Subject: Crop-spraying drones for our district crews

Dear design office,

We are the public plant protection service of a farming region. Our crews treat small, wet and terraced plots that no tractor reaches. They do it with knapsacks and breathe what they spray. We want an electric multi-rotor drone that sprays crops from the air, flown by one person with a hand remote. We will buy 300 a year by tender. Bids are scored point by point, so please answer every point below.

It carries 12 L of liquid and sprays it out in 6 minutes or less, on one battery charge, over a strip at least 3.5 m wide. With a full tank it must be able to lift at least 1.7 times its own weight, because our valleys are gusty.

Our crews already own packs and chargers, so it must run at 44.4 V on two of these packs in series: 22.2 V, 16.8 Ah, 25C, 75 x 195 x 66 mm, 2.08 kg each, with 12 mm sockets. The tender class allows 17.9 kg with packs and remote, tank empty.

For the road, one person folds it without tools to fit 0.9 m square of van floor and 1.0 m of height. Nothing may swing loose on the way.

It works in its own spray, in dust and mud, and is rinsed every evening. The liquid must not reach the electronics. Crews repair in the field, so a broken propeller or leg must come off with ordinary hand tools.

Our ceiling is 6,000 euros each, without packs, and the tooling has to be paid for within the first year's order. We know that you are a small machine shop that also moulds plastics, that you do no carbon fibre work, and that you can afford only small, simple moulds.

Regards,
Equipment purchasing, Plant Protection Service

**Design reasoning**

**Lifting 12 L on two given packs**

The packs fix the voltage and the energy, so I start with weight. Liquid is 12 kg and the packs are 4.2 kg. My estimate for the aircraft with packs is 19.6 kg, so 31.6 kg takes off. Each of four rotors then carries 31.6 × 9.81 / 4 = 77 N in hover.

Six rotors would be calmer after a failure, but on the same 625 mm arms the shafts stand only 625 mm apart instead of 884. With the same 148 mm between tips, the propellers shrink from 736 to 477 mm. Total disc area falls from 1.70 to 1.07 m², and hover power rises by √(1.70/1.07), about 26 %. There would also be two more arms to pay for. I stay with four.

The propeller turns directly on an outrunner motor of 115 rpm/V, so 44.4 V gives 5,100 rpm unloaded. I estimate 2.5 N m in loaded hover and 5.2 N m at full throttle, where a rotor gives 154 N. The motor is rated at 3 N m and peaks at 6, so no gearing is needed. At peak it draws 6 / 0.083 = 72 A, inside an 80 A controller and fuse. The power board's fuses aren't drawn yet. Four motors draw 289 A, against 16.8 × 25 = 420 A from the packs and 320 A for the plugs.

**Blades without carbon**

A blade pulls outward with about 3.7 kN at 5,100 rpm. A plain nylon eye, 26 mm wide and 5 mm thick round a 9 mm bush, would see 3,700 / 85 mm² = 44 MPa on average and about three times that at the hole's edge. That is too near nylon's limit. So each blade is glass-filled nylon moulded over a 7075 root, and three 7 mm holes in the root let the nylon key through. The keys shear at 3,700 / (6 × 38.5 mm²) = 16 MPa.

Where the root enters the nylon, 56 mm from the shaft, it is 19.6 × 5 mm. At full throttle a blade lifts 77 N. Taken at three quarters of the radius, that bends the root with 77 × 0.220 = 16.9 N m, or 207 MPa, and the pull adds at most 38 MPa. 7075 yields near 500 MPa. Further out the key holes weaken the root and the nylon must share the bending, so the joint is to be tested for fatigue.

**An arm that folds and still feels solid**

Full thrust bends the hinge with 154 N × 0.323 m = 50 N m. If the pivot pin took this over its 24 mm length, each end would see at least 2.1 kN, and any wear would show as a wobbling rotor. So the pin guides the fold and carries the arm only while it is unlocked. Two square faces meet when the arm is open, and a sleeve with an M45 x 1.5 thread draws them together on a 30° cone. Six turns by hand free it, then it slides back and stays on the arm. At its weakest fully loaded section, where the thread ends under the grip flutes, the bending alone makes about 16 MPa. Only hand torque and an O-ring's friction keep the sleeve from unscrewing in flight, so it needs a catch, which the model lacks. The torque that keeps the faces shut at 50 N m is still to be worked out.

The pivot stands 14 mm beside the tube's axis, and the arm swings 134° round the body. The two power leads cross the hinge one above the other, so both bend on that 14 mm radius. Folding draws out 14 × 2.34 = 33 mm, which comes from slack coiled in the tubes. A friction bush holds the folded arm with 5 N m. With the craft lying on its side the arm weighs about 4.8 N m, so the margin is thin.

The tube is 30 x 1.5 mm in 6061. Over the outer root clamp it sees 154 × 0.477 = 73 N m, or 81 MPa. Bought carbon tube would save about 70 g an arm, 0.28 kg in all, but it costs several times as much, so the price ceiling decides for aluminium. The same goes for the two frame plates, which are 2.5 mm 7075, laser-cut, 48 mm apart. The arms are clamped between them at two places, 69 mm apart, and a 4 mm dowel in the inner clamp sets each rotor upright.

**Liquid low, electronics dry**

The tank hangs between the legs, with the packs strapped on a tray on top of it and the pump under its nose. The frame above is then free for the arms and the electronics. The tank is rotomoulded polyethylene: at 300 a year a blow mould would not pay within the first order. The price is uneven shrinkage. Its threaded inserts stray by up to about 2.4 mm across the tray's pattern, so the tray has 6.4 mm holes under heavy washers for its M4 screws.

Canopy and lower shell are vacuum-formed ABS on cheap one-sided tools. A foam seal under the bottom plate, a rubber seal round each arm and close-fitting grommets shut the bay between bottom plate and canopy. The lower shell lies under it and backs the foam. The motors breathe: air enters under the base, and vanes under the closed cap throw it out below the rim.

Four nozzles of 0.6 L/min at 3 bar give 2.4 L/min, and the bought diaphragm pump delivers 5 L/min at 3.5 bar. Nozzles under the motors would need no boom, but they would sit only 442 mm out from the middle. A boom 2.06 m from tip to tip puts the outer pair at 982 mm. It is 16 x 1 mm tube in two lengths a side. Each side folds up by 97° against a stop, and one pull-out pin locks it in either position.

**Legs**

Four 18 x 1 mm tubes lean out by 22° to skids 516 mm apart. I take a landing at three times the full weight, 232 N a leg, 149 mm out from the socket's mouth. That is 34.5 N m and 160 MPa in 6061, without counting the cross tube that ties the two sides. Moulded tees join legs, skids and braces with screws and bolts.

**Making and mending**

Sockets, clamps and hinge parts are turned or milled from bar. Only plastic pieces that each craft needs at least four times get injection moulds: blades, tees, nozzle clamps and arm fairings. The blades' two moulds are the largest, for 312 mm of twisted nylon. Motors' stators and magnet rings, bearings, controllers, electronics, pump and nozzles are bought.

Each arm is built complete on the bench, leads included, then laid in its clamps and closed in with the top plate. Shell, legs, tank, booms, propellers, canopy and packs follow. A propeller comes off with four M3 screws, a leg with its bolts, tee screws and saddle cap, once its skid is off.

**Check against the tender**

- 12 L: not shown yet. The tank holds about 13.7 L, but some 0.9 L of that lies above the filler's lower edge, where air stays trapped while the craft stands level. That leaves about 12.8 L, only 7 % over, which uneven walls and shrinkage could take. The first tank must be filled to measure it, and the mould enlarged if it falls short.
- Sprayed out in 6 minutes: met on the nozzles' rating, 12 / 2.4 = 5 minutes.
- One charge: to be tested. I estimate 92 A in loaded hover, so 16.8 Ah lasts 11 minutes with no reserve kept.
- 3.5 m strip: to be tested in flight, since the rotors' downwash shapes it.
- 1.7 times its weight: 4 × 154 / 310 N = 2.0, to be confirmed on a thrust stand. At full throttle 251 A through 20 mΩ takes 5 V off the packs, so the stand must show 1.7 × 310 / 4 = 132 N a rotor at the voltage that is left.
- Your packs, 44.4 V: met, 2 × 22.2 V in series. Side by side they take 152 x 195 mm of a 160 x 200 mm tray.
- One pilot with a hand remote: met, with a bought 2.4 GHz unit.
- 17.9 kg with remote: missed. I estimate 19.6 kg plus 0.8 kg for the remote. Aluminium instead of carbon costs part of this. At 20.4 kg it is 2.5 kg over, so the tender class must be cleared with you: may it weigh 21 kg, which leaves 0.6 kg for the road straps, the parts that the model still lacks and errors in my estimate?
- Folded size: met, about 0.79 m square over the parked blades and 0.90 m high with the booms up.
- Folding without tools: met. Nothing loose: met with the road straps on. The rotors have no lock, and the arms' friction is still to be tested, because its margin is thin. With the craft upright, a sideways jolt above 5 / 4.8 = 1.04 g swings them. On its side their own weight takes 1 g of that, and a jolt of 0.04 g is enough. So four hook-and-loop straps, 25 x 900 mm, come with each craft and stay off it in flight; the model below leaves them out. Each goes round an arm's motor mount and both its blades, and round the next arm's fixed half. It pulls 0.18 m from the hinge's pivot, so a load of 3 g takes (3 × 4.8 − 5) / 0.18 = 52 N. An overlap of 80 mm, 20 cm² at 5 N/cm² or more, holds 100 N.
- Spray, mud and rinsing: missed so far. The motors have only bearing shields and varnish, so they need bearings with rubber seals. The speed controllers are potted, but the covers of their bays need gaskets. The packs and their plugs lie in the open and need a splash cover. None of these changes is in the model yet, and once made they must be tested in spray and rinsing.
- Field repair with hand tools: met, as propeller and leg need only hex keys and a 5.5 mm spanner.
- 300 a year: to be tested against the shop's capacity; the processes suit it.
- No carbon fibre work: met. Small, simple moulds: missed for the blades and the tank, met for the rest. Folding blades of this size, rated for 5,100 rpm, must be bought instead, the hub fitted to them, and their thrust and torque measured. The model below doesn't have them yet, and it isn't released without them. The tank is put out to rotomoulders on the terms that the maker pays for the mould and spreads its cost over the first 300 tanks, and it stays a miss until one quotes on them.
- 6,000 euros, and tooling paid in one year: not costed. Both must be worked out from quotes before we bid.

Three weak spots came by choice. Only one fuse lies in the path that all rotors share, because a blown one drops the aircraft; pulling a pack's plug is the only hard disconnect. A short there would drop it anyway and start a fire, so a potted link with a 400 A fuse joins the two packs. It carries the plugs' full 320 A at 80 % of its rating and blows only in a short. I estimate 20 mΩ in packs and leads, so full packs then drive 50.4 / 0.020 = 2,500 A, and the fuse can break 5,000 A. Losing one rotor also brings it down. And it has no sensor for obstacles, so the pilot must keep it in sight. For both, the flight controller is set to fence the flight to the plot and to stop all rotors if the craft tumbles. Everyone, the pilot too, must stay outside the plot by a margin worked out from height, speed, the satellite receiver's error and the time that the rotors take to stop, which has to be measured first.

design.py (build123d, millimetres) builds the pieces and their assembly, and ends with product, the parts list, where each made piece names the folder of its shop programs. Its other words: bodies: what moves as one, the first standing still; joins: how the copies of a body hold; joints: a tree, each at 0 in the pose drawn; stops: copies that meet at the end of a range; cables: drawn only; order: each copy with the way it comes from, and how far; show: about six seconds of the product at work; beside: lies by the product; carries: the load of its use; yearly: how many are made in a year; spec: the ratings, loads, sizes and flows of such a product; drives: what moves each axis; tools: tool points with their payload; balances: it walks, flies, swims or balances. Part 1 of 4:

FILE: design.py
"""Folding 12 L crop-spraying quadcopter, with its hand remote."""

import functools
import math

from build123d import *


UP = (Align.CENTER, Align.CENTER, Align.MIN)
CUT = Mode.SUBTRACT
SIDES = (1, -1)
CLEAR = {3: 3.4, 4: 4.5}  # clearance holes by screw size
PITCH = {3: 0.5, 4: 0.7, 5: 0.8, 6: 1}


def sin(degrees):
    return math.sin(math.radians(degrees))


def cos(degrees):
    return math.cos(math.radians(degrees))


def tan(degrees):
    return math.tan(math.radians(degrees))


def corners(x, y):
    return [(x, y), (-x, y), (-x, -y), (x, -y)]


def bolt_circle(diameter, count=4, start=45):
    return [(diameter / 2 * cos(start + 360 * k / count), diameter / 2 * sin(start + 360 * k / count)) for k in range(count)]


def mirrored(half):
    """A closed outline from its right half."""
    return [*half, *((-x, *rest) for x, *rest in reversed(half) if x)]


def octagon_corners(half_x, half_y, corner):
    """Corner faces on x + y = corner."""
    return mirrored([(corner - half_y, -half_y), (half_x, half_x - corner), (half_x, corner - half_x), (corner - half_y, half_y)])


def inset(points, by):
    """An anticlockwise polygon with each side moved inward."""
    moved = []
    for before, here, after in zip(points[-1:] + points[:-1], points, points[1:] + points[:1]):
        a, b = (Vector(here) - Vector(before)).normalized(), (Vector(after) - Vector(here)).normalized()
        step = Vector(-a.Y - b.Y, a.X + b.X) * (by / (1 + a.dot(b)))
        moved.append((here[0] + step.X, here[1] + step.Y))
    return moved


def outline(points, plane=Plane.XY):
    """A face through (x, y) corners; (x, y, r) rounds that corner."""
    with BuildSketch(plane) as sketch:
        with BuildLine():
            Polyline(*(p[:2] for p in points), close=True)
        make_face()
        for x, y, radius in (p for p in points if len(p) == 3):
            fillet(sketch.vertices().sort_by_distance((x, y, 0))[0], radius)
    return sketch.sketch


def turned(profile, mode=Mode.ADD, plane=Plane.XY):
    """Revolves (diameter, height) corners about the plane's z axis."""
    half = outline([(p[0] / 2, *p[1:]) for p in profile], Plane(plane.origin, plane.x_dir, -plane.y_dir))
    revolve(half, Axis(plane.origin, plane.z_dir), mode=mode)


def rod(start, way, diameter, length, mode=Mode.ADD):
    with Locations(Plane(start, z_dir=way)):
        Cylinder(diameter / 2, length, align=UP, mode=mode)


def hole(start, way, diameter, depth):
    rod(start, way, diameter, depth, CUT)


def countersink(start, way, diameter, size):
    """A 45 degree lead-in at the mouth of a bore."""
    turned([(0, 0), (diameter + 2 * size, 0), (diameter, size), (0, size)], CUT, Plane(start, z_dir=way))


def tapped(start, way, size, depth):
    """A blind tapped hole: the thread, the tap drill three pitches deeper, and its point."""
    core, floor = size - PITCH[size], depth + 3 * PITCH[size]
    turned([(0, 0), (size, 0), (size, depth), (core, depth), (core, floor), (0, floor + core / 2 / tan(70))], CUT, Plane(start, z_dir=way))


def block(x, y, z, mode=Mode.ADD):
    """A box between pairs of limits."""
    with Locations((sum(x) / 2, sum(y) / 2, sum(z) / 2)):
        Box(abs(x[1] - x[0]), abs(y[1] - y[0]), abs(z[1] - z[0]), mode=mode)


def drafted(points, z0, z1, draft, by=0):
    """A prism over a polygon whose sides lean in from z0, moved in by a wall's thickness."""
    foot = by / cos(draft)
    ends = [Wire.make_polygon([(*p, z) for p in inset(points, foot + (z - z0) * tan(draft))]) for z in (z0, z1)]
    return Solid.make_loft(ends, ruled=True)


ALONG_X = Plane.YZ  # turned pieces that lie along an arm or boom

# ---------------------------------------------------------------- layout
ROTOR_R = 625  # half the motor diagonal
ARM_Z = 452
ARM_ANGLES = (45, 135, 225, 315)
PROP_ANGLES = (94, 86.5, 91, 90)
PLATE_T, PLATE_GAP, LAMINATE_T = 2.5, 48, 3
FLOOR_Z = ARM_Z - PLATE_GAP / 2  # top of the bottom plate
BELLY_Z = FLOOR_Z - PLATE_T
ROOF_Z = ARM_Z + PLATE_GAP / 2  # underside of the top plate
DECK_Z = ROOF_Z + PLATE_T

# ---------------------------------------------------------------- canopy and lower shell
CANOPY_WALL, CANOPY_DRAFT, CANOPY_EDGE = 1.8, 3, 5
RIM_Z, CROWN_Z = 420, 555
CANOPY_FRONT, CANOPY_SIDE, CANOPY_CORNER = 171, 154, 235
CANOPY_PLAN = octagon_corners(CANOPY_SIDE, CANOPY_FRONT, CANOPY_CORNER)
CROWN_Y, CROWN_R = -25, 450  # the top is an arc from nose to tail
CREASE_X, CROWN_DROP, SHOULDER_SLOPE = 92, 4, 44
RIDGE_PLAN = [(90, -5), (93, 135), (66, 162), (55, 162), (60, 62)]
RIDGE_Y, RIDGE_EDGE, RIDGE_RISE = 25, 3.5, 3.5  # degrees by which the two tail ridges leave the crown
SCALLOP_AT, SCALLOP, SCALLOP_DEPTH = (112, 531.5), [(-38, 2), (-20, -70), (26, -70), (34, 2)], 5  # in the shoulder's plane
WAIST, WAIST_DEPTH = [(-22, -30), (38, -30), (38, 90), (-22, 90)], 4  # in the side wall's plane
FACET_SLOPE = 16
BROW_Z, BROW_LEAN, BROW, BROW_FLANK = 481, 4, [(-12, -8), (22, -8), (54, 70), (32, 70)], 25  # a facet over each front arm, in its own plane
HOLLOW = [(55, -151), (64, -151), (65, -100), (74, -99), (75, -38), (61, -25), (61, -2), (33, 24), (33, -1), (46, -17), (46, -117), (55, -133)]
HOLLOW_DEPTH, HOLLOW_FLANK = 2, 2.4
NOTCH_W, NOTCH_R, NOTCH_FROM = 53, 12, 155  # round each arm's seal
POST_X, POST_Y, CANOPY_SCREW_Z = 41, 159, 460


def crown(by):
    """All that lies under the canopy's top and shoulders, lowered by a wall's thickness."""
    top, crease, reach = CROWN_R - by, CROWN_R - CROWN_DROP - by, CANOPY_SIDE + 20
    edge = CREASE_X - by * tan(SHOULDER_SLOPE / 2)
    low = crease - (reach - edge) * tan(SHOULDER_SLOPE)
    centre = (0, CROWN_Y, CROWN_Z - CROWN_R)
    with BuildPart() as dome:
        with BuildSketch(Plane(centre, (1, 0, 0), (0, 0, 1)).rotated((50, 0, 0))):
            with BuildLine():
                ThreePointArc((-edge, crease), (0, top), (edge, crease))
                Polyline((edge, crease), (reach, low), (reach, 200), (-reach, 200), (-reach, low), (-edge, crease))
            make_face()
        revolve(axis=Axis(centre, (1, 0, 0)), revolution_arc=85)
    return dome.part


def hollow(by):
    """One of the two stepped hollows in the crown, with sloping flanks."""

    def on_crown(point, depth):
        x, y = point
        radius = CROWN_R - CROWN_DROP * (x / CREASE_X) ** 2 - depth - by
        return Vector(x, y, CROWN_Z - CROWN_R + math.sqrt(radius**2 - (y - CROWN_Y) ** 2))

    def rim(plan, depth):
        sides = zip(plan, plan[1:] + plan[:1])
        return Wire([Edge.make_spline([on_crown(p, depth) for p in (a, ((a[0] + b[0]) / 2, (a[1] + b[1]) / 2), b)]) for a, b in sides])

    floor, mouth = inset(HOLLOW, HOLLOW_FLANK * 0.6 - by * 0.4), inset(HOLLOW, -HOLLOW_FLANK * 0.8 - by * 0.4)
    ends = [Wire.make_polygon([(*p, z) for p in plan]) for plan, z in ((floor, 515), (mouth, CROWN_Z + 10))]
    return Solid.make_loft([ends[0], rim(floor, HOLLOW_DEPTH * 1.2), rim(mouth, -HOLLOW_DEPTH * 0.2), ends[1]], ruled=True) - crown(by + HOLLOW_DEPTH)


@functools.cache
def canopy_body(by=0, below=0):
    """The canopy as a solid: its outside, or with by = CANOPY_WALL the forming tool."""
    walls = drafted(inset(CANOPY_PLAN, -below * tan(CANOPY_DRAFT)), RIM_Z - below, CROWN_Z + 10, CANOPY_DRAFT, by)
    with BuildPart() as ridge:
        add(drafted(RIDGE_PLAN, 485, CROWN_Z + 10, 4, by))
        add(crown(by).rotate(Axis((0, RIDGE_Y, CROWN_Z), (1, 0, 0)), RIDGE_RISE), mode=Mode.INTERSECT)
        fillet([e for e in ridge.edges() if e.bounding_box().max.Z > 490], RIDGE_EDGE - by)
    with BuildPart() as body:
        add(walls)
        add(crown(by), mode=Mode.INTERSECT)
        fillet([e for e in body.edges() if e.bounding_box().max.Z > RIM_Z + 1], CANOPY_EDGE - by)
        add([ridge.part, ridge.part.mirror(Plane.YZ)])
        shoulder = Plane((SCALLOP_AT[0], 0, SCALLOP_AT[1]), (0, 1, 0), (sin(SHOULDER_SLOPE), 0, cos(SHOULDER_SLOPE))).rotated((-3, 0, 0))
        side = Plane((CANOPY_SIDE, 0, RIM_Z), (0, 1, 0), (cos(CANOPY_DRAFT), 0, sin(CANOPY_DRAFT)))
        dents = [plane * drafted(inset(plan, -by * tan(FACET_SLOPE / 2)), -depth - by, 3, FACET_SLOPE - 90) for plane, plan, depth in ((shoulder, SCALLOP, SCALLOP_DEPTH), (side, WAIST, WAIST_DEPTH))]
        reach, lean = CANOPY_CORNER * cos(45) - (BROW_Z - RIM_Z) * tan(CANOPY_DRAFT), CANOPY_DRAFT + BROW_LEAN
        corner = Rot(0, 0, ARM_ANGLES[2]) * Location(Plane((reach, 0, BROW_Z), (0, 1, 0), (cos(lean), 0, sin(lean))))
        brow = corner * drafted(inset(BROW, -by * tan(BROW_FLANK / 2)), -by, 12, BROW_FLANK - 90)
        for dent in (*dents, brow, hollow(by)):
            add([dent, dent.mirror(Plane.YZ)], mode=CUT)
    return body.part


def make_canopy():
    with BuildPart() as canopy:
        add(canopy_body())
        add(canopy_body(CANOPY_WALL, 10), mode=CUT)
        for angle in ARM_ANGLES:
            with BuildSketch(Plane((0, 0, ARM_Z), (-sin(angle), cos(angle), 0), (cos(angle), sin(angle), 0)).offset(NOTCH_FROM)):
                with Locations((0, -NOTCH_W / 2)):
                    RectangleRounded(NOTCH_W, 2 * NOTCH_W, NOTCH_R)
            extrude(amount=20, mode=CUT)
        for seat, way in canopy_screw_seats():
            hole(seat + way, -way, CLEAR[3], CANOPY_WALL + 2)
    return canopy.part


def canopy_screw_seats():
    """Where the four screws bear on the nose and tail, and the way that the wall faces there."""
    y = CANOPY_FRONT - (CANOPY_SCREW_Z - RIM_Z) * tan(CANOPY_DRAFT)
    return [(Vector(x, end * y, CANOPY_SCREW_Z), Vector(0, end * cos(CANOPY_DRAFT), sin(CANOPY_DRAFT))) for x, end in corners(POST_X, 1)]


SHELL_WALL, SHELL_DRAFT, SHELL_EDGE = 1.5, 8, 4  # lower shell
SHELL_GAP = 10  # under the bottom plate
SHELL_Z = BELLY_Z - SHELL_GAP - SHELL_WALL
SIDE_POSTS = corners(124, 13)  # between the plates' sides
SHELL_SCREWS = corners(POST_X, POST_Y) + SIDE_POSTS  # into the frame's posts at nose, tail and both sides
RIM_SEAL_T, RIM_SEAL_SQUEEZE, RIM_SEAL_LIP = 5, 1.5, 2.8  # by the shell's rim, and edgeways by the canopy
SHELL_TOP = BELLY_Z - RIM_SEAL_T + RIM_SEAL_SQUEEZE
SHELL_PLAN = [(math.copysign(min(abs(x), CANOPY_SIDE - 8), x), y) for x, y in inset(CANOPY_PLAN, 4)]


@functools.cache
def shell_body(by=0, above=0):
    """The lower shell as a solid: its outside, or with by = SHELL_WALL the forming tool."""
    with BuildPart() as body:
        add(drafted(inset(SHELL_PLAN, -by * tan(SHELL_DRAFT)), SHELL_Z + by, SHELL_TOP + above, -SHELL_DRAFT, by))
        fillet([e for e in body.edges() if e.bounding_box().min.Z < SHELL_Z + by + 0.1], SHELL_EDGE - by)
    return body.part


LEG_OPENING, LEG_OPENING_X = (50, 48), 99
ANTENNAS = [((-125, 31), 148), ((82, 20), -9), ((-20, -114), 230)]  # socket, and the way its whip points
ANTENNA_HOLE = 11
TERMINAL_X, GROMMET_HOLE = 12.5, 20
GROMMETS = [(TERMINAL_X, 96), (-TERMINAL_X, 96), (-80, 0)]  # for the battery's two leads and the pump's bundle


def make_lower_shell():
    with BuildPart() as shell:
        add(shell_body())
        add(shell_body(SHELL_WALL, 5), mode=CUT)
        with BuildSketch(Plane.XY.offset(SHELL_Z)):
            with Locations(*corners(LEG_OPENING_X, LEG_Y)):
                RectangleRounded(*LEG_OPENING, 8)
            with Locations(*(at for at, _ in ANTENNAS)):
                Circle(ANTENNA_HOLE / 2)
            with Locations(*SHELL_SCREWS):
                Circle(CLEAR[3] / 2)
            with Locations(*GROMMETS):
                Circle(GROMMET_HOLE / 2)
        extrude(amount=SHELL_WALL + 1, mode=CUT)
    return shell.part


RIM_SEAL_OPENING, SHELL_SPACER_D = [(*p, 8) for p in octagon_corners(130, 150, 215)], 6


def rim_seal_plan():
    """The canopy's inside at the bottom plate, grown by the lip that the canopy presses back."""
    plan = inset(CANOPY_PLAN, CANOPY_WALL + (BELLY_Z - RIM_Z) * tan(CANOPY_DRAFT) - RIM_SEAL_LIP)
    side, front, rear, flank = plan[1][0], WAIST[0][0], WAIST[1][0], WAIST_DEPTH / tan(FACET_SLOPE)
    return [(*p, 4) for p in mirrored([*plan[:2], (side, front - flank), (side - WAIST_DEPTH, front), (side - WAIST_DEPTH, rear), (side, rear + flank), *plan[2:4]])]


def make_rim_seal():
    """Closed-cell foam under the bottom plate's margin: it shuts the electronics bay against canopy and root seals, and the shell's rim backs it."""
    with BuildPart() as seal:
        with BuildSketch():
            add(outline(rim_seal_plan()))
            add(outline(RIM_SEAL_OPENING), mode=CUT)
            with Locations(*corners(POST_X, POST_Y)):
                Circle(SHELL_SPACER_D / 2, mode=CUT)
        extrude(amount=RIM_SEAL_T)
    return seal.part


# ---------------------------------------------------------------- tank
TANK_WALL = 3
TANK_FLOOR, TANK_BELT, TANK_TOP = 126, 192, 266
WING_X, WING_R, WING_Y = 110, 52, (-106, 130)  # centres of the four rounded wings
BOW_X, BOW_Y = 50, -116  # the front sweeps on toward the nose
TANK_WAIST, TANK_TAPER, TANK_SHOULDER = 142, 40, 24
NOSE_W, NOSE_Y, NOSE_R, NOSE_TOP, NOSE_CHIN, NOSE_FLOOR = 120, -233, 40, 278, 222, 170
NECK_Y, NECK_D, NECK_PITCH, NECK_TOP, NECK_HOLE = -168, 86, 3, 298, 72
BAY_Z, BAY_HALF, BAY_Y, CHEEK_KNEE, CHEEK_TOP = 290, 84, (-88, 118), 280, 332
LEG_LEAN, LEG_Y, LEG_D = 22, 62, 18
SKID_X, SKID_Z = 258, 18
SADDLE_Z, SADDLE_STAND = 304, 27  # where the tank hangs on the legs, and how far its cheeks are from their axes
TANK_BLENDS = (6, 5, 6)  # where bay, nose and sump meet the hull
SUMP_Y, SUMP_D, SUMP_Z, SUMP_SLOPE = -36, 56, 117, 35
OUTLET_Y, DRAIN_Y = SUMP_Y - 12, SUMP_Y + 12
SCOOP_AT, SCOOP_R, SCOOP_BLEND = (100, -168, 276), 40, 8  # a round hollow in the shoulder between each front wing and the nose


def leg_x(z):
    return SKID_X - (z - SKID_Z) * tan(LEG_LEAN)


def cheek_x(z, by=0):
    return leg_x(z) - (SADDLE_STAND + by) / cos(LEG_LEAN)


@functools.cache
def tank_body(by=0):
    """The tank as a solid: its outside, or with by = TANK_WALL the liquid's room."""
    front, rear = WING_Y
    with BuildPart() as hull:
        with BuildSketch(Plane.XY.offset(TANK_FLOOR + by)) as plan:
            with Locations((0, (front + rear) / 2)):
                Rectangle(2 * (TANK_WAIST - by), rear - front)
            with Locations((0, rear)):
                SlotCenterToCenter(2 * WING_X, 2 * (WING_R - by))
            add(offset(outline(mirrored([(BOW_X, BOW_Y), (WING_X, front)])), WING_R - by, mode=Mode.PRIVATE))
            fillet([v for v in plan.vertices() if abs(abs(v.X) - TANK_WAIST + by) < 0.01], 25 + by)
        extrude(amount=TANK_TOP - TANK_FLOOR - 2 * by)
        top = hull.faces().sort_by(Axis.Z)[-1]
        chamfer(top.edges(), TANK_SHOULDER - by * tan(22.5) * math.sqrt(2))
        bottom = hull.faces().sort_by(Axis.Z)[0]
        rise = TANK_BELT - TANK_FLOOR
        slope = math.degrees(math.atan2(TANK_TAPER, rise))
        rise -= by * (1 - tan(slope / 2))
        chamfer(bottom.edges(), rise * tan(slope), rise, reference=bottom)
        fillet([e for e in hull.edges() if e.bounding_box().size.Z < 0.01], 14 - by)
    with BuildPart() as nose:
        with BuildSketch(Plane.XY.offset(NOSE_FLOOR + by)):
            with Locations((0, NOSE_Y + 100)):
                RectangleRounded(NOSE_W - 2 * by, 200 - 2 * by, NOSE_R - by)
        extrude(amount=NOSE_TOP - NOSE_FLOOR - 2 * by)
        bottom = nose.faces().sort_by(Axis.Z)[0]
        rise, slope = NOSE_CHIN - NOSE_FLOOR, 28
        rise -= by * (1 - tan(slope / 2))
        chamfer(bottom.edges(), rise * tan(slope), rise, reference=bottom)
        fillet([e for e in nose.edges() if e.bounding_box().size.Z < 0.01], 8 - by)
    with BuildPart() as bay:
        foot, top = TANK_TOP - 30, CHEEK_TOP - by
        knee = CHEEK_KNEE - by * tan(LEG_LEAN / 2)
        half = [(cheek_x(knee, by), foot), (cheek_x(knee, by), knee, 12 - by), (cheek_x(top, by), top, 7 - by), (BAY_HALF + by, top, 7 - by), (BAY_HALF + by - 1, BAY_Z - by, 3 + by)]
        extrude(outline(mirrored(half), Plane.XZ.offset(-BAY_Y[0] - by)), BAY_Y[1] - BAY_Y[0] - 2 * by, dir=(0, 1, 0))
        ends = bay.faces().filter_by(Axis.Y).edges()
        fillet([e for e in ends if e.bounding_box().max.Z > foot + 1], 6 - by)
    with BuildPart() as sump:
        floor = SUMP_D - 2 * by * tan(SUMP_SLOPE / 2)
        turned([(0, SUMP_Z + by), (floor, SUMP_Z + by, 8 - by), (floor + 2 * 20 / tan(SUMP_SLOPE), SUMP_Z + by + 20), (0, SUMP_Z + by + 20)], plane=Plane((0, SUMP_Y, 0)))
    with BuildPart() as body:
        add(hull.part)
        for lump, blend in zip((bay, nose, sump), TANK_BLENDS):
            before = body.part
            add(lump.part)
            fillet(new_edges(before, lump.part, combined=body.part), blend + by)
        for side in SIDES:
            before, scoop = body.part, Pos(side * SCOOP_AT[0], *SCOOP_AT[1:]) * Solid.make_sphere(SCOOP_R + by).rotate(Axis.Z, -90)
            add(scoop, mode=CUT)
            fillet(new_edges(before, scoop, combined=body.part), SCOOP_BLEND - by)
    return body.part


SADDLE_SCREWS = 13  # either side of a leg
INSERT_D, INSERT_L, POCKET_L = 7, 11, 12  # flush, in blind pockets
WING_INSERTS = [(side * x, -98) for side in SIDES for x in (95, 116)]
TRAY_Y = 14
TRAY_SCREWS = [(x, TRAY_Y + y) for x, y in corners(55, 82)]
PUMP_Y, PUMP_Z = -185, 126
HANGER_SCREWS = [(x, PUMP_Y + y) for x, y in corners(11, 12)]
# The tank shrinks unevenly: its inserts stray by 2.4 across the tray, 1.1 across the pump bracket and 1 across a saddle, so these have wide holes
TRAY_HOLE, HANGER_HOLE, SADDLE_HOLE = 6.4, 5.5, 5
TRAY_WASHER, HANGER_WASHER = (4.3, 12, 1.6), (4.3, 9, 0.8)  # DIN 7349 and ISO 7089, M4: bore, outside, thickness
OUTLET_HOLE = 16


def leg_frame(side, end):
    """Origin on the skid's axis, z up the leg, x outward."""
    return Location(Plane((side * SKID_X, end * LEG_Y, SKID_Z), (side * cos(LEG_LEAN), 0, sin(LEG_LEAN)), (-side * sin(LEG_LEAN), 0, cos(LEG_LEAN))))


def saddle_frame(side, end):
    """On the leg's axis: x along the leg, z outward."""
    return leg_frame(side, end) * Pos(0, 0, (SADDLE_Z - SKID_Z) / cos(LEG_LEAN)) * Rot(0, 90, 0)


CABLE_CLIP, CLIP_REACH = saddle_frame(-1, 0) * Location((0, 0, -SADDLE_STAND), (0, 0, 90)), 12  # on the left cheek


def insert_seats():
    """Where the tank's threaded inserts sit, with z pointing out of the wall."""
    return [*(saddle_frame(*leg) * Pos(0, way * SADDLE_SCREWS, -SADDLE_STAND) for leg in corners(1, 1) for way in SIDES),
            *(Pos(x, y, BAY_Z) for x, y in TRAY_SCREWS),
            *(Location((x, y, NOSE_FLOOR), (180, 0, 0)) for x, y in HANGER_SCREWS),
            *(Pos(x, y, TANK_TOP) for x, y in WING_INSERTS),
            CABLE_CLIP * Pos(CLIP_REACH, 0, 0)]


def insert_room(wall=0):
    """An insert's pocket, or with a wall's thickness the boss that melts on round the mould's pin."""
    top, across = -wall / 2, INSERT_D - 0.04 + 2 * wall
    with BuildPart() as room:
        turned([(0, top), (across, top), (across, -POCKET_L - wall, *[wall] * bool(wall)), (0, -POCKET_L - wall)])
    return room.part


def make_tank():
    """The inserts are pressed hot into moulded pockets: the wall runs unbroken behind each."""
    with BuildPart() as tank:
        add(tank_body())
        add(tank_body(TANK_WALL), mode=CUT)
        add([seat * insert_room(TANK_WALL) for seat in insert_seats()])
        add([seat * insert_room() for seat in insert_seats()], mode=CUT)
        hole((0, NECK_Y, NOSE_TOP + 1), (0, 0, -1), NECK_HOLE, TANK_WALL + 2)
        for y in (OUTLET_Y, DRAIN_Y):
            hole((0, y, SUMP_Z - 1), (0, 0, 1), OUTLET_HOLE, TANK_WALL + 2)
    return tank.part


NECK_H, NECK_BORE, NECK_FLANGE, NECK_ROOT, THREAD_RELIEF = NECK_TOP - NOSE_TOP, (67, 74), (90, 2), 82, 5
NECK_THREAD, NECK_LEDGE = (NECK_FLANGE[1] + THREAD_RELIEF, NECK_H), 5  # the filler basket hangs on the ledge
CAP_D, CAP_H, CAP_WALL, CAP_GASKET_T, CAP_VENT = 94, 22, 3, 2, 4  # wall, gasket and vent
CAP_Z = NECK_TOP + CAP_GASKET_T - 0.3  # the cap's ceiling, with the gasket squeezed
CAP_THREAD, CAP_RELIEF = (-THREAD_RELIEF, CAP_WALL - CAP_H), NECK_D + 0.6


def neck_section():
    (throat, mouth), (flange, thick), spigot = NECK_BORE, NECK_FLANGE, NECK_HOLE - 0.6
    return [(throat, -TANK_WALL), (spigot - 1, -TANK_WALL), (spigot, 0.5 - TANK_WALL), (spigot, 0), (flange, 0), (flange, thick), (NECK_ROOT, thick), (NECK_ROOT, NECK_THREAD[0]), (NECK_D, NECK_THREAD[0]),
            (NECK_D, NECK_H - 2), (NECK_ROOT, NECK_H), (mouth, NECK_H), (mouth, NECK_LEDGE), (throat, NECK_LEDGE)]


def make_filler_neck():
    """Spin-welded to the tank's top, which is at z = 0."""
    with BuildPart() as neck:
        turned(neck_section())
    return neck.part


def cap_section():
    start, rim = CAP_THREAD
    return [(CAP_VENT, 0), (CAP_RELIEF, 0), (CAP_RELIEF, start), (NECK_D, start), (NECK_D, rim + 0.5), (NECK_D + 1, rim), (CAP_D, rim), (CAP_D, CAP_WALL, 4), (CAP_VENT, CAP_WALL)]


def make_filler_cap():
    """The ceiling is at z = 0."""
    with BuildPart() as cap:
        turned(cap_section())
    return cap.part


def make_cap_gasket():
    with BuildPart() as gasket:
        with BuildSketch():
            Circle(CAP_RELIEF / 2 + 0.1)
            Circle(NECK_HOLE / 2, mode=CUT)
        extrude(amount=CAP_GASKET_T)
    return gasket.part


SADDLE_L, SADDLE_W, SADDLE_CAP_H, CLAMP_GAP = 40, 20, 13, 0.4  # a clamp's halves stand CLAMP_GAP off its middle


def pipe_block(height):
    """Half a clamp for an 18 mm tube that lies along x."""
    with BuildPart() as half:
        extrude(outline(mirrored([(SADDLE_L / 2, CLAMP_GAP), (SADDLE_L / 2, height - 2), (SADDLE_L / 2 - 2, height)]), ALONG_X), SADDLE_W / 2, both=True)
        hole((-SADDLE_W, 0, 0), (1, 0, 0), LEG_D, 2 * SADDLE_W)
        for way in SIDES:
            hole((0, way * SADDLE_SCREWS, 0), (0, 0, 1), SADDLE_HOLE, height)
    return half.part


def make_tank_saddle():
    return pipe_block(SADDLE_STAND)


def make_saddle_cap():
    return pipe_block(SADDLE_CAP_H)


TRAY_W, TRAY_L, TRAY_STAND = 160, 200, 5  # battery bay; the straps slide under the tray
TRAY_Z = BAY_Z + TRAY_STAND
TRAY_TOP = TRAY_Z + LAMINATE_T
PACK_W, PACK_L, PACK_H = 75, 195, 66
PACK_PAD, MODULE_PAD = (146, 26, 8), (30, 40, 2)
PACK_X = (PACK_W + MODULE_PAD[2]) / 2  # two of the small pads keep the packs apart
PACK_Z = TRAY_TOP + PACK_PAD[2]
STRAP_Y, STRAP_W, STRAP_T = 50, 25, 2
ANGLE_W, ANGLE_T, ANGLE_L = 25, 2, 140  # the packs' front stop
ANGLE_Y = TRAY_Y - PACK_L / 2 - ANGLE_T
ANGLE_HOLES = [(x, y - ANGLE_Y) for x, y in TRAY_SCREWS[2:]]


def make_battery_tray():
    with BuildPart() as tray:
        with BuildSketch():
            RectangleRounded(TRAY_W, TRAY_L, 8)
            with Locations(*corners(PACK_X + PACK_W / 2 + 10, STRAP_Y)):
                RectangleRounded(20, STRAP_W + 7, 3.2, mode=CUT)
            for side in SIDES:
                with Locations(*((side * 36, y) for y in (-20, 0, 20))):
                    SlotOverall(52, 8, rotation=side * 25, mode=CUT)
            with Locations((0, 80), (0, -80)):
                SlotOverall(70, 12, mode=CUT)
            with Locations(*((x, y - TRAY_Y) for x, y in TRAY_SCREWS)):
                Circle(TRAY_HOLE / 2, mode=CUT)
        extrude(amount=LAMINATE_T)
    return tray.part


def make_battery_stop():
    """An angle under the tray's two front screws."""
    with BuildPart() as stop:
        extrude(outline([(0, 0), (ANGLE_W, 0), (ANGLE_W, ANGLE_T), (ANGLE_T, ANGLE_T), (ANGLE_T, ANGLE_W), (0, ANGLE_W)], ALONG_X), ANGLE_L / 2, both=True)
        for x, y in ANGLE_HOLES:
            hole((x, y, 0), (0, 0, 1), TRAY_HOLE, ANGLE_T)
    return stop.part


def foam_pad(width, length, thick):
    with BuildPart() as pad:
        with BuildSketch():
            RectangleRounded(width, length, 3)
        extrude(amount=thick)
    return pad.part


def make_battery_pad():
    return foam_pad(*PACK_PAD)


HANGER_T, HANGER_R, HANGER_DROP = 2, 2, 15  # pump bracket
HANGER_LEG, HANGER_FOOT, HANGER_TOP_L, HANGER_FOOT_L = 22, 42, 38, 72
PUMP_SCREWS = corners(33, 29.5)
CLINCH_HOLE = 5.4


def make_pump_bracket():
    """A hat section that hangs from z = 0; its feet are longer than its top."""
    t, r, low = HANGER_T, HANGER_R, -HANGER_DROP
    half = [(HANGER_LEG, 0, r + t), (HANGER_LEG, low + t, r), (HANGER_FOOT, low + t), (HANGER_FOOT, low), (HANGER_LEG - t, low, r + t), (HANGER_LEG - t, -t, r)]
    side = [(HANGER_FOOT_L / 2, low), (HANGER_FOOT_L / 2, low + t + r + 2), (HANGER_TOP_L / 2, -t - r - 1), (HANGER_TOP_L / 2, 0)]
    with BuildPart() as bracket:
        extrude(outline(mirrored(half), Plane.XZ), HANGER_FOOT_L, both=True)
        extrude(outline(mirrored(side), Plane.YZ), HANGER_FOOT + 1, both=True, mode=Mode.INTERSECT)
        for x, y in HANGER_SCREWS:
            hole((x, y - PUMP_Y, 0), (0, 0, -1), HANGER_HOLE, t)
        for x, y in PUMP_SCREWS:
            hole((x, y, low), (0, 0, 1), CLINCH_HOLE, t)
    return bracket.part


# ---------------------------------------------------------------- propeller
PIVOT_R = 33  # a blade's pivot from the shaft
ROOT_W, ROOT_T, ROOT_FLAT = 26, 5, 14  # the metal root's eye, and how far its sides run straight from the pivot
BUSH_D, PIVOT_SCREW = 9, 5  # a blade pulls 3.7 kN at full speed
ROOT_EYE = BUSH_D + 0.03
TANG_W, TANG_END, TANG_KEYS, TANG_KEY_D = (20, 15), 62, (30, 41, 52), 7  # inside the blade, whose nylon fills the key holes
TAPER_X, TAPER = 40, 4  # the tang thins toward its tip, so that the bending passes into the nylon by degrees
# Rows: radius, leading edge, trailing edge, thickness, pitch angle
BLADE_ROWS = [(56, 13.5, -15, 9, 0, 0), (68, 15.3, -24.5, 8.5, 0.5, 0), (80, 16.5, -33, 7.6, 2, -0.3), (102, 18, -42, 6.2, 9, -2.5), (128, 19, -45, 5.2, 17, -2.8),
              (160, 19.5, -42.5, 4.6, 17, -1), (195, 19.5, -37.5, 4.2, 15, 0.5), (230, 19.5, -32.5, 3.8, 13, 1.5), (265, 19.5, -27, 3.4, 11.5, 2), (300, 19, -21.5, 3, 10.5, 2.5),
              (330, 17, -17, 2.6, 9.5, 3), (350, 14, -13.5, 2.3, 9, 3.2), (362, 9, -11.5, 2, 9, 3.2), (368, 2, -9.5, 1.8, 9, 3)]
CUFF_X, CUFF_FADE, CAMBER_FADE = BLADE_ROWS[0][0] - PIVOT_R, (56, 72), (80, 140)  # radii between which the oval cuff becomes an aerofoil, and that takes its camber
BLADE_LAND = 1  # the edges' thickness at the mould's parting
# Share of the chord, share of the thickness in the aerofoil, and in the cuff
AEROFOIL = [(0.03, 0.42, 0.46), (0.12, 0.78, 0.84), (0.3, 1, 1), (0.5, 0.91, 1), (0.75, 0.56, 0.93), (0.9, 0.24, 0.66)]


def chord_height(row, y):
    """Height of a row's chord line, which is also the mould's parting."""
    _, lead, trail, _, pitch, middle = row
    return middle + (y - (lead + trail) / 2) * tan(pitch)


def blade_section(row, hand):
    radius, lead, trail, thick, pitch, _ = row
    foil, camber = (min(max((radius - start) / (end - start), 0), 1) for start, end in (CUFF_FADE, CAMBER_FADE))
    belly = 0.5 - 0.42 * camber  # share of the thickness under the chord
    shape = [(0, 0), *((s, foil * slim + (1 - foil) * full) for s, slim, full in AEROFOIL), (1, 0)]

    def skin(side, share):
        points = [(lead + (trail - lead) * s, BLADE_LAND / 2 + h * share * (thick - BLADE_LAND)) for s, h in shape]
        return [Vector(radius - PIVOT_R, hand * y, chord_height(row, y) + side * z) for y, z in points]

    upper, lower = skin(1, 1 - belly), skin(-1, belly)
    steps = [math.sqrt(s) for s, _ in shape]
    return Wire([Edge.make_spline(upper, parameters=steps), Edge.make_line(upper[-1], lower[-1]), Edge.make_spline(lower, parameters=steps), Edge.make_line(lower[0], upper[0])])


def blade_skin(hand):
    return Solid.make_loft([blade_section(row, hand) for row in BLADE_ROWS])


def make_blade_root():
    """The eye that turns on the bush, and the tang over which the blade is moulded."""
    half = [(0, ROOT_W / 2), (ROOT_FLAT, ROOT_W / 2, 3), (CUFF_X - 3, TANG_W[0] / 2, 8), (TANG_END, TANG_W[1] / 2, 5)]
    with BuildPart() as root:
        with BuildSketch():
            Circle(ROOT_W / 2)
            add(outline([*((p[0], -p[1], *p[2:]) for p in half), *reversed(half)]))
            Circle(ROOT_EYE / 2, mode=CUT)
            with Locations(*((x, 0) for x in TANG_KEYS)):
                Circle(TANG_KEY_D / 2, mode=CUT)
        extrude(amount=ROOT_T / 2, both=True)
        for side in SIDES:
            split(bisect_by=Plane((TAPER_X, 0, side * ROOT_T / 2), z_dir=(sin(TAPER), 0, side * cos(TAPER))), keep=Keep.BOTTOM)
    return root.part


def blade(hand):
    """Lies along x from its pivot."""
    root = make_blade_root()
    with BuildPart() as part:
        add(blade_skin(hand))
        add(root, mode=CUT)
    return part.part


def make_blade_ccw():
    return blade(1)


def make_blade_cw():
    return blade(-1)


HUB_Z, HUB_D, HUB_PLATE, HUB_TOP, HUB_BOSS = 67, 35, 5, 5, 2  # above the arm's axis
HUB_SCREWS = bolt_circle(25)
SHIM_T, BLADE_PLAY, PILOT_D = 0.8, 0.2, 8
HUB_GAP = BLADE_PLAY + ROOT_T + SHIM_T
BLADE_Z = HUB_Z + HUB_PLATE + BLADE_PLAY + ROOT_T / 2
HUB_ROOF = HUB_Z + HUB_PLATE + HUB_GAP  # underside of the upper plate
DRAG_RING, DRAG_GROOVE = 18, (2.5, 1.4)  # an O-ring 16 x 2 under each root, squeezed a fifth, gives the blade its friction
PIVOT_HOLE = PIVOT_SCREW + 0.1
HUB_COUNTERBORE, HUB_SINK, HUB_DISH = 6.2, 3.2, (16, 1.5)


def hub_plan():
    with BuildSketch() as plan:
        SlotCenterToCenter(2 * PIVOT_R, ROOT_W)
        Circle(HUB_D / 2)
        fillet([v for v in plan.vertices() if abs(v.X) < HUB_D / 2], 6)
    return plan.sketch


def hub_plate(thick, boss):
    extrude(hub_plan(), thick)
    Cylinder(HUB_D / 2 - 0.5, thick + boss, align=UP)
    hole((0, 0, 0), (0, 0, 1), PILOT_D, thick + boss)
    for x, y in HUB_SCREWS:
        hole((x, y, 0), (0, 0, 1), CLEAR[3], thick + boss)


def make_hub_lower():
    """Its boss sets the gap for the blades."""
    with BuildPart() as hub:
        hub_plate(HUB_PLATE, HUB_GAP)
        for side in SIDES:
            hole((side * PIVOT_R, 0, 0), (0, 0, 1), PIVOT_HOLE, HUB_PLATE)
        with BuildSketch(Plane.XY.offset(HUB_PLATE)):
            with GridLocations(2 * PIVOT_R, 0, 2, 1):
                Circle((DRAG_RING + DRAG_GROOVE[0]) / 2)
                Circle((DRAG_RING - DRAG_GROOVE[0]) / 2, mode=CUT)
        extrude(amount=-DRAG_GROOVE[1], mode=CUT)
    return hub.part


def make_hub_upper():
    top = HUB_TOP + HUB_BOSS
    with BuildPart() as hub:
        hub_plate(HUB_TOP, HUB_BOSS)
        hole((0, 0, top), (0, 0, -1), *HUB_DISH)
        for x, y in HUB_SCREWS:
            hole((x, y, top), (0, 0, -1), HUB_COUNTERBORE, HUB_SINK)
        for side in SIDES:
            hole((side * PIVOT_R, 0, 0), (0, 0, 1), PIVOT_SCREW, HUB_TOP)
    return hub.part


def bush_section():
    return [(PIVOT_HOLE, 0), (BUSH_D - 0.6, 0), (BUSH_D, 0.3), (BUSH_D, HUB_GAP - 0.3), (BUSH_D - 0.6, HUB_GAP), (PIVOT_HOLE, HUB_GAP)]


def make_blade_bush():
    """The pivot screw is tightened on it, and the blade turns round it."""
    with BuildPart() as bush:
        turned(bush_section())
    return bush.part


def make_blade_washer():
    with BuildPart() as washer:
        with BuildSketch():
            Circle(ROOT_W / 2 - 1)
            Circle(BUSH_D / 2 + 0.15, mode=CUT)
        extrude(amount=SHIM_T)
    return washer.part


# ---------------------------------------------------------------- motor (heights above the arm's axis)
MOUNT_TOP, MOUNT_BOTTOM = 20, -18
BEARING = (12, 24, 6)  # 6901
JOURNAL, BEARING_SEAT = BEARING[0] + 0.005, BEARING[1] - 0.01  # ground to k5, bored to M7
BEARING_Z = (MOUNT_TOP - 2, 47.5)
BASE_D, BASE_TOP, BASE_SPIGOT, BASE_LIP = 82, 27, 30, 21.5
BASE_SCREWS, BASE_THREAD = bolt_circle(37), 8
STATOR_D, STATOR_BORE, STATOR_Z, STATOR_H, STATOR_SLOTS = 80, 44, 34, 20, 36
STATOR_SHOULDER, HUB_END = 49, 55.5
END_TURNS = 3  # the winding's overhang
RING_D, RING_BORE, RING_Z, MAGNETS, MAGNET_T = 88, 84.8, (29, 57), 42, 2
BELL_D, BELL_UNDER, BELL_RIM, BELL_CONE, BELL_SPIGOT = 91, 60, 63, 64.5, 2.6
FAN_VANES, FAN_GAP, FAN_EYE, FAN_Z = 12, 12, 56, 58  # vanes under the cap draw air up through the stator and throw it out under the rim
SHAFT_SEAT, SHAFT_HEAD, SHAFT_HEAD_Z, SHAFT_END = 15, 18, 65.5, 14.5
CLIP_GROOVE, CLIP_Z = (11.5, 1.1), BEARING_Z[0] - 0.5 - 1  # DIN 471 12 x 1, under a 0.5 support washer
PHASE_X, PHASE_HOLE = -31.5, 10
BASE_WINDOWS, BASE_WINDOW_W, BASE_WINDOW_ARC = 6, 11, 30  # the phase leads come through one of them
INLET_W, INLET_H = 18, 4.5  # a channel under the flange lets air into each window, and water out


def base_section(stock=0):
    """A bearing seat at each end, with a land between them; stock is left in the seats for fine boring."""
    low, seat, lead_in = BEARING_Z[0], BEARING_SEAT - stock, 0.4 + stock / 2
    return [(BEARING[1] + 0.8, low), (BASE_SPIGOT - 0.65, low), (BASE_SPIGOT - 0.05, low + 0.3), (BASE_SPIGOT - 0.05, MOUNT_TOP), (BASE_D, MOUNT_TOP), (BASE_D, BASE_TOP - 0.5), (BASE_D - 1, BASE_TOP),
            (STATOR_SHOULDER, BASE_TOP), (STATOR_SHOULDER, STATOR_Z), (STATOR_BORE - 0.04, STATOR_Z), (STATOR_BORE - 0.04, HUB_END - 0.8), (STATOR_BORE - 1.6, HUB_END),
            (BEARING[1] + 0.8, HUB_END), (seat, HUB_END - lead_in), (seat, BEARING_Z[1]), (BASE_LIP, BEARING_Z[1]), (BASE_LIP, low + BEARING[2]), (seat, low + BEARING[2]), (seat, low + lead_in)]


def make_motor_base():
    with BuildPart() as base:
        turned(base_section())
        for x, y in BASE_SCREWS:
            tapped((x, y, MOUNT_TOP), (0, 0, 1), 4, BASE_THREAD)
        with BuildSketch(Plane.XY.offset(MOUNT_TOP)):
            with PolarLocations(0, BASE_WINDOWS):
                SlotArc(Edge.make_circle(-PHASE_X, Plane.XY, -BASE_WINDOW_ARC / 2, BASE_WINDOW_ARC / 2), BASE_WINDOW_W)
        extrude(amount=BASE_TOP - MOUNT_TOP, mode=CUT)
        with BuildSketch(Plane.XY.offset(MOUNT_TOP)):
            with PolarLocations(-PHASE_X, BASE_WINDOWS):
                Rectangle(BASE_D / 2, INLET_W, align=(Align.MIN, Align.CENTER))
        extrude(amount=INLET_H, mode=CUT)
    return base.part


SPACER_D, SPACER_BORE, SPACER_L = 15.8, BEARING[0] + 0.1, BEARING_Z[1] - BEARING_Z[0] - BEARING[2]


def spacer_section():
    half = [(SPACER_BORE, 0.3), (SPACER_BORE + 0.6, 0), (SPACER_D - 0.6, 0), (SPACER_D, 0.3)]
    return [*half, *((d, SPACER_L - z) for d, z in reversed(half))]


def make_bearing_spacer():
    """Stands between the inner rings, as long as the base's land: the force that presses the shaft in passes by the balls."""
    with BuildPart() as spacer:
        turned(spacer_section())
    return spacer.part


def bell_section(stock=0):
    """stock is left in the shaft's seat for reaming."""
    spigot, foot = RING_BORE - 0.05, RING_Z[1] - BELL_SPIGOT
    return [(SHAFT_SEAT - stock, BELL_UNDER), (FAN_EYE, BELL_UNDER), (FAN_EYE, FAN_Z), (spigot - 4, FAN_Z), (spigot - 4, foot), (spigot - 0.6, foot), (spigot, foot + 0.3), (spigot, RING_Z[1]),
            (RING_D, RING_Z[1]), (RING_D, BELL_UNDER), (BELL_D, BELL_UNDER), (BELL_D, BELL_RIM - 0.6), (BELL_D - 1.2, BELL_RIM), (HUB_D, BELL_CONE), (HUB_D, HUB_Z),
            (SHAFT_HEAD + 0.6, HUB_Z), (SHAFT_HEAD + 0.6, SHAFT_HEAD_Z), (SHAFT_SEAT + 0.8, SHAFT_HEAD_Z), (SHAFT_SEAT - stock, SHAFT_HEAD_Z - 0.4 - stock / 2)]


def make_bell_cap():
    with BuildPart() as cap:
        turned(bell_section())
        for x, y in HUB_SCREWS:
            hole((x, y, HUB_Z), (0, 0, -1), 3, HUB_Z - BELL_UNDER)
        with BuildSketch(Plane.XY.offset(BELL_UNDER)):
            with PolarLocations(FAN_EYE / 2 - 3, FAN_VANES):
                Rectangle(BELL_D / 2, FAN_GAP, align=(Align.MIN, Align.CENTER))
        extrude(amount=RING_Z[0] - BELL_UNDER, mode=CUT)
    return cap.part


SHAFT_TOP, SHAFT_PRESS = HUB_ROOF + HUB_TOP + HUB_BOSS - 0.5, 0.04


def shaft_section(stock=0):
    """stock is left on journal and seat for grinding."""
    journal, seat, pilot, shoulder = JOURNAL + stock, SHAFT_SEAT + SHAFT_PRESS + stock, PILOT_D - 0.05, BEARING_Z[1] + BEARING[2]
    groove, foot = CLIP_GROOVE[0], CLIP_Z + 1 - CLIP_GROOVE[1]
    return [(0, SHAFT_END), (journal - 1, SHAFT_END), (journal, SHAFT_END + 0.5), (journal, foot), (groove, foot), (groove, CLIP_Z + 1), (journal, CLIP_Z + 1), (journal, shoulder),
            (seat - 0.6, shoulder), (seat, shoulder + 0.6), (seat, SHAFT_HEAD_Z), (SHAFT_HEAD, SHAFT_HEAD_Z), (SHAFT_HEAD, HUB_Z - 0.3), (pilot, HUB_Z - 0.3), (pilot, SHAFT_TOP - 0.8), (pilot - 1.6, SHAFT_TOP), (0, SHAFT_TOP)]


def make_motor_shaft():
    with BuildPart() as shaft:
        turned(shaft_section())
    return shaft.part


def stator_teeth():
    with BuildSketch() as teeth:
        with PolarLocations(33, STATOR_SLOTS):
            Rectangle(12, 2.6)
    return teeth.sketch


def make_stator_core():
    with BuildPart() as core:
        with BuildSketch(Plane.XY.offset(STATOR_Z)):
            Circle(28)
            add(stator_teeth())
            with PolarLocations(STATOR_D / 2 - 0.8, STATOR_SLOTS):
                Rectangle(1.4, 5.4)
            Circle(STATOR_BORE / 2, mode=CUT)
        extrude(amount=STATOR_H)
        countersink((0, 0, STATOR_Z), (0, 0, 1), STATOR_BORE, 0.5)
    return core.part


def make_stator_winding():
    with BuildPart() as winding:
        with BuildSketch(Plane.XY.offset(STATOR_Z - END_TURNS)):
            Circle(31)
            with PolarLocations(34, STATOR_SLOTS):
                Rectangle(8.4, 4.8)
            Circle(28.2, mode=CUT)
        extrude(amount=STATOR_H + 2 * END_TURNS)
        extrude(stator_teeth().moved(Pos(0, 0, STATOR_Z)), STATOR_H, mode=CUT)
    return winding.part


def make_magnet_ring():
    with BuildPart() as ring:
        turned([(RING_BORE, RING_Z[0]), (RING_D, RING_Z[0]), (RING_D, RING_Z[1]), (RING_BORE + 0.8, RING_Z[1]), (RING_BORE, RING_Z[1] - 0.4)])
        with BuildSketch(Plane.XY.offset(STATOR_Z)):
            with PolarLocations(RING_BORE / 2 - MAGNET_T / 2 + 0.1, MAGNETS):
                Rectangle(MAGNET_T + 0.2, 5)
        extrude(amount=STATOR_H)
    return ring.part


# ---------------------------------------------------------------- motor mount (origin where the rotor's axis meets the arm's)
TUBE_D, TUBE_WALL, SOCKET_D = 30, 1.5, 30.15
MOUNT_R, MOUNT_NOSE, MOUNT_NECK, MOUNT_MOUTH, TUBE_END = 42.5, 58, 19, -102, -58
LOBE, LOBE_R = (-43, 24), 11
EAR_END, EAR_W, EAR_H, EAR_ROOT = -76, 27, 6.5, 6.2
EAR_SCREWS = [(x, side * 23) for x in (-96, -82) for side in SIDES]
NECK_FLAT, NECK_CHAMFER_END = 10, -62
MOUNT_WINDOW, MOUNT_WINDOW_Y, MOUNT_PIN_X = (-92, -72), 7.5, -82
FIN_GROOVES, FIN_GAP, FIN_CUTTER, FIN_ROOT, FIN_ARC = (-12, -5, 2, 9), 3, 40, 38.5, (66, 112)
BAY_R, BAY_X, BAY_W, BAY_ROOF, BAY_CORNER = 36, (-46, 54), 38, 15, 6.5  # room for the speed controller
BAY_NOSE = [(33, 28), (47.5, 28), (BAY_X[1], 19)]
LAMP_W, LAMP_TOP = 18, 9
SPIGOT_FLOOR = BEARING_Z[0] - 0.2  # the motor stands on its flange, not on its spigot
COVER_T, COVER_SCREWS, COVER_THREAD = 1.5, corners(28, 28), 7.5
LEAD_WAY = 14  # through hinge and mount


def mount_plan(neck_end):
    with BuildSketch() as plan:
        Circle(MOUNT_R)
        add(outline([(20, -31), (49, -31, 6), (MOUNT_NOSE, -19, 6), (MOUNT_NOSE, 19, 6), (49, 31, 6), (20, 31)]))
        with Locations(*((LOBE[0], side * LOBE[1]) for side in SIDES)):
            Circle(LOBE_R)
        with Locations((neck_end, 0)):
            Rectangle(-neck_end, 2 * MOUNT_NECK, align=(Align.MIN, Align.CENTER))
        fillet([v for v in plan.vertices() if LOBE[0] - LOBE_R - 1 < v.X < 35], 6.5)
    return plan.sketch

def make_motor_mount():
    with BuildPart() as mount:
        extrude(mount_plan(MOUNT_MOUTH).moved(Pos(0, 0, MOUNT_BOTTOM)), MOUNT_TOP - MOUNT_BOTTOM)
        ear = [(MOUNT_MOUTH, EAR_W), (EAR_END, EAR_W), (EAR_END, MOUNT_NECK, EAR_ROOT), (EAR_END + 2 * EAR_ROOT, MOUNT_NECK)]
        extrude(outline([*ear, *((p[0], -p[1], *p[2:]) for p in reversed(ear))], Plane.XY.offset(CLAMP_GAP)), EAR_H - CLAMP_GAP, dir=(0, 0, 1))
        block((MOUNT_MOUTH, EAR_END), (-EAR_W, EAR_W), (MOUNT_BOTTOM, CLAMP_GAP), CUT)
        for side in SIDES:
            corner = [(side * NECK_FLAT, MOUNT_TOP), (side * MOUNT_NECK, MOUNT_TOP), (side * MOUNT_NECK, MOUNT_TOP - MOUNT_NECK + NECK_FLAT)]
            extrude(outline(corner, ALONG_X.offset(MOUNT_MOUTH)), NECK_CHAMFER_END - MOUNT_MOUTH, dir=(1, 0, 0), mode=CUT)
            with BuildSketch(Plane.XY.offset(EAR_H)):
                with Locations((sum(MOUNT_WINDOW) / 2, side * (MOUNT_WINDOW_Y + 10))):
                    RectangleRounded(MOUNT_WINDOW[1] - MOUNT_WINDOW[0], 20, 3.2)
            extrude(amount=MOUNT_TOP, mode=CUT)
            with BuildSketch(*(Plane.XY.offset(z) for z in FIN_GROOVES)):
                SlotArc(fin_path(side), FIN_CUTTER)
            extrude(amount=FIN_GAP, mode=CUT)
        with BuildSketch(Plane.XY.offset(MOUNT_BOTTOM)):
            Circle(BAY_R)
            with Locations((sum(BAY_X) / 2, 0)):
                RectangleRounded(BAY_X[1] - BAY_X[0], BAY_W, BAY_CORNER)
            add(outline([*((x, -y, BAY_CORNER) for x, y in BAY_NOSE), *((x, y, BAY_CORNER) for x, y in reversed(BAY_NOSE))]))
            with Locations((LOBE[0], 0)):
                SlotCenterToCenter(2 * LOBE[1], 2 * (LOBE_R - 3), rotation=90)
        extrude(amount=BAY_ROOF - MOUNT_BOTTOM, mode=CUT)
        block((BAY_X[1] - 1, MOUNT_NOSE), (-LAMP_W / 2, LAMP_W / 2), (MOUNT_BOTTOM, LAMP_TOP), CUT)
        hole((MOUNT_MOUTH, 0, 0), (1, 0, 0), SOCKET_D, TUBE_END - MOUNT_MOUTH)
        hole((TUBE_END, 0, 0), (1, 0, 0), LEAD_WAY, BAY_X[0] - TUBE_END + 1)
        hole((0, 0, MOUNT_TOP), (0, 0, -1), BASE_SPIGOT, MOUNT_TOP - SPIGOT_FLOOR)
        countersink((0, 0, MOUNT_TOP), (0, 0, -1), BASE_SPIGOT, 0.4)
        for (x, y), diameter in (((0, 0), BASE_LIP), ((PHASE_X, 0), PHASE_HOLE), ((MOUNT_PIN_X, 0), 3), *((p, CLEAR[4]) for p in BASE_SCREWS)):
            hole((x, y, MOUNT_TOP), (0, 0, -1), diameter, 8)
        for x, y in EAR_SCREWS:
            hole((x, y, 0), (0, 0, 1), CLEAR[3], EAR_H)
        for x, y in COVER_SCREWS:
            tapped((x, y, MOUNT_BOTTOM), (0, 0, 1), 3, COVER_THREAD)
    return mount.part


def fin_path(side):
    return Edge.make_circle(FIN_ROOT + FIN_CUTTER / 2, Plane.XY if side > 0 else Plane((0, 0, 0), (1, 0, 0), (0, 0, -1)), *FIN_ARC)


MOUNT_CAP_L, MOUNT_CAP_EAR = EAR_END - MOUNT_MOUTH - 0.5, 7


def make_mount_cap():
    half = [(9, MOUNT_BOTTOM - 0.5), (MOUNT_NECK + 1, -MOUNT_CAP_EAR, 5.2), (EAR_W, -MOUNT_CAP_EAR), (EAR_W, -CLAMP_GAP)]
    with BuildPart() as cap:
        extrude(outline(mirrored(half), ALONG_X.offset(MOUNT_MOUTH)), MOUNT_CAP_L, dir=(1, 0, 0))
        hole((MOUNT_MOUTH, 0, 0), (1, 0, 0), TUBE_D, MOUNT_CAP_L)
        for x, y in EAR_SCREWS:
            hole((x, y, 0), (0, 0, -1), 3, MOUNT_CAP_EAR)
    return cap.part


def make_mount_cover():
    with BuildPart() as cover:
        extrude(mount_plan(NECK_CHAMFER_END), COVER_T)
        for x, y in COVER_SCREWS:
            hole((x, y, 0), (0, 0, 1), CLEAR[3], COVER_T)
    return cover.part


# ---------------------------------------------------------------- arm hinge (origin on the tube's axis, level with the pivot)
HINGE_R, HINGE_OFFSET, FOLD = 302, 14, 134
HINGE_BODY, HINGE_RING, HINGE_RING_W, HINGE_NOSE = 37, 41, 7, 43.3
LOCK_D, LOCK_PITCH, LOCK_THREAD = 45, 1.5, (-19.5, -9.5)  # M45 x 1.5, on the fork
FORK_END, FORK_FLOOR, FORK_COLLAR, COLLAR_D = -62, -16, (-29, -24), 47
SEAL_GROOVE, SEAL_ROOT = (-22.5, LOCK_THREAD[0]), 41.8  # O-ring 42 x 2
TONGUE_END, TONGUE_FLOOR, TONGUE_RING = 91, 20, 39.5
CONE_X, CONE_ANGLE = 21, 30  # the tongue's shoulder, on which the sleeve pulls
LUG_R, LUG_ROOM, LUG_TOP, TONGUE_HALF, HINGE_PIN, FRICTION_D = 6.5, 9.5, 12, 6.5, 5, 8
HINGE_KNURL = (5.2, 4.5, 32)  # on the pin's upper end: across, length, teeth
LEAD_FLARE, LEAD_RELIEF = 20, (13, 3)  # the way's mouths; width and depth of the gap that each stop face leaves for a bowed lead
FORK_SLOT = (-LUG_ROOM, 1.5)  # its floor, and its edge toward the axis
WINDOW_W, WINDOW_R, WINDOW_ANGLE = 9, 3.2, 45
FORK_WINDOW, TONGUE_WINDOW = (-49, -33), (37, 66)
FORK_SCREW_X, TONGUE_SCREW_X, TONGUE_SCREW_ANGLE = -44, TONGUE_END - HINGE_RING_W / 2, 130
SLEEVE_D, SLEEVE_NECK, SLEEVE_BAND, SLEEVE_END = 52, 48.5, (-13, 19), 29
SLEEVE_MOUTH, SLEEVE_THREAD = FORK_COLLAR[1] + 0.5, (LOCK_THREAD[0] + 1, LOCK_THREAD[1] + 3)  # it stops short of the collar
SLEEVE_BORE, SLEEVE_FLANGE, SLEEVE_TRAVEL = HINGE_NOSE + 0.1, TONGUE_RING + 0.2, 50
FLUTES, FLUTE_D, FLUTE_DEPTH = 12, 10, 1.6


def round_the_arm(angle):
    """A direction square to the arm, turned from straight up."""
    return Vector(0, sin(angle), cos(angle))


def knuckle_waste(way):
    """What is cut from a hinge half to leave its two stop faces and its lug; way = 1 for the outer half."""
    reach = 30
    with BuildSketch() as waste:
        add(outline([(0, -reach), (0, HINGE_OFFSET), (way * reach * sin(FOLD / 2), HINGE_OFFSET + reach * cos(FOLD / 2)), (-way * reach, reach), (-way * reach, -reach)]))
        with Locations((0, HINGE_OFFSET)):
            Circle(LUG_R, mode=CUT)
        offset(amount=-3.2)
        offset(amount=3.2)
    return extrude(waste.sketch, reach, both=True, mode=Mode.PRIVATE)


def lug_room(above):
    for way in SIDES:
        hole((0, HINGE_OFFSET, way * above), (0, 0, way), 2 * LUG_ROOM, LOCK_D / 2)


def lead_relief(way):
    width, depth = LEAD_RELIEF
    block((0, way * depth), (-LOCK_D, 0), (-width / 2, width / 2), CUT)


def flared_way(floor, way):
    """Corners of the leads' way where it widens into a tube's socket."""
    return [(LEAD_WAY, floor - way * (LEAD_FLARE - LEAD_WAY) / 2 / tan(59)), (LEAD_FLARE, floor)]


def on_cone(diameter):
    return diameter, CONE_X + (HINGE_NOSE - diameter) / 2 / tan(CONE_ANGLE)


def windows(span):
    for side in SIDES:
        with BuildSketch(Plane((sum(span) / 2, 0, 0), (1, 0, 0), round_the_arm(side * WINDOW_ANGLE))) as window:
            RectangleRounded(span[1] - span[0], WINDOW_W, WINDOW_R)
        extrude(window.sketch, HINGE_RING / 2, mode=CUT)


def fork_section():
    ring = FORK_END + HINGE_RING_W
    return [(SOCKET_D + 1, FORK_END), (HINGE_RING - 1, FORK_END), (HINGE_RING, FORK_END + 0.5), (HINGE_RING, ring), (HINGE_BODY, ring), (HINGE_BODY, FORK_COLLAR[0]), (COLLAR_D, FORK_COLLAR[0]),
            (COLLAR_D, FORK_COLLAR[1]), (LOCK_D, FORK_COLLAR[1]), (LOCK_D, SEAL_GROOVE[0]), (SEAL_ROOT, SEAL_GROOVE[0]), (SEAL_ROOT, SEAL_GROOVE[1]), (LOCK_D, SEAL_GROOVE[1]),
            (LOCK_D, LOCK_THREAD[1]), (HINGE_NOSE, LOCK_THREAD[1] + 1), (HINGE_NOSE, LUG_R + 0.5), (LEAD_WAY, LUG_R + 0.5), *flared_way(FORK_FLOOR, -1), (SOCKET_D, FORK_FLOOR), (SOCKET_D, FORK_END + 0.5)]


def make_hinge_fork():
    with BuildPart() as fork:
        turned(fork_section(), plane=ALONG_X)
        add(knuckle_waste(-1), mode=CUT)
        lug_room(LUG_TOP)
        lead_relief(-1)
        with BuildSketch(ALONG_X.offset(FORK_SLOT[0])):
            with Locations((FORK_SLOT[1], 0)):
                RectangleRounded(30, 2 * TONGUE_HALF + 0.2, 3.2, align=(Align.MIN, Align.CENTER))
        extrude(amount=20, mode=CUT)
        hole((0, HINGE_OFFSET, -LUG_TOP), (0, 0, 1), HINGE_PIN - 0.02, 2 * LUG_TOP)
        windows(FORK_WINDOW)
        hole((FORK_SCREW_X, 0, 0), (0, 0, 1), 3, HINGE_BODY)
    return fork.part
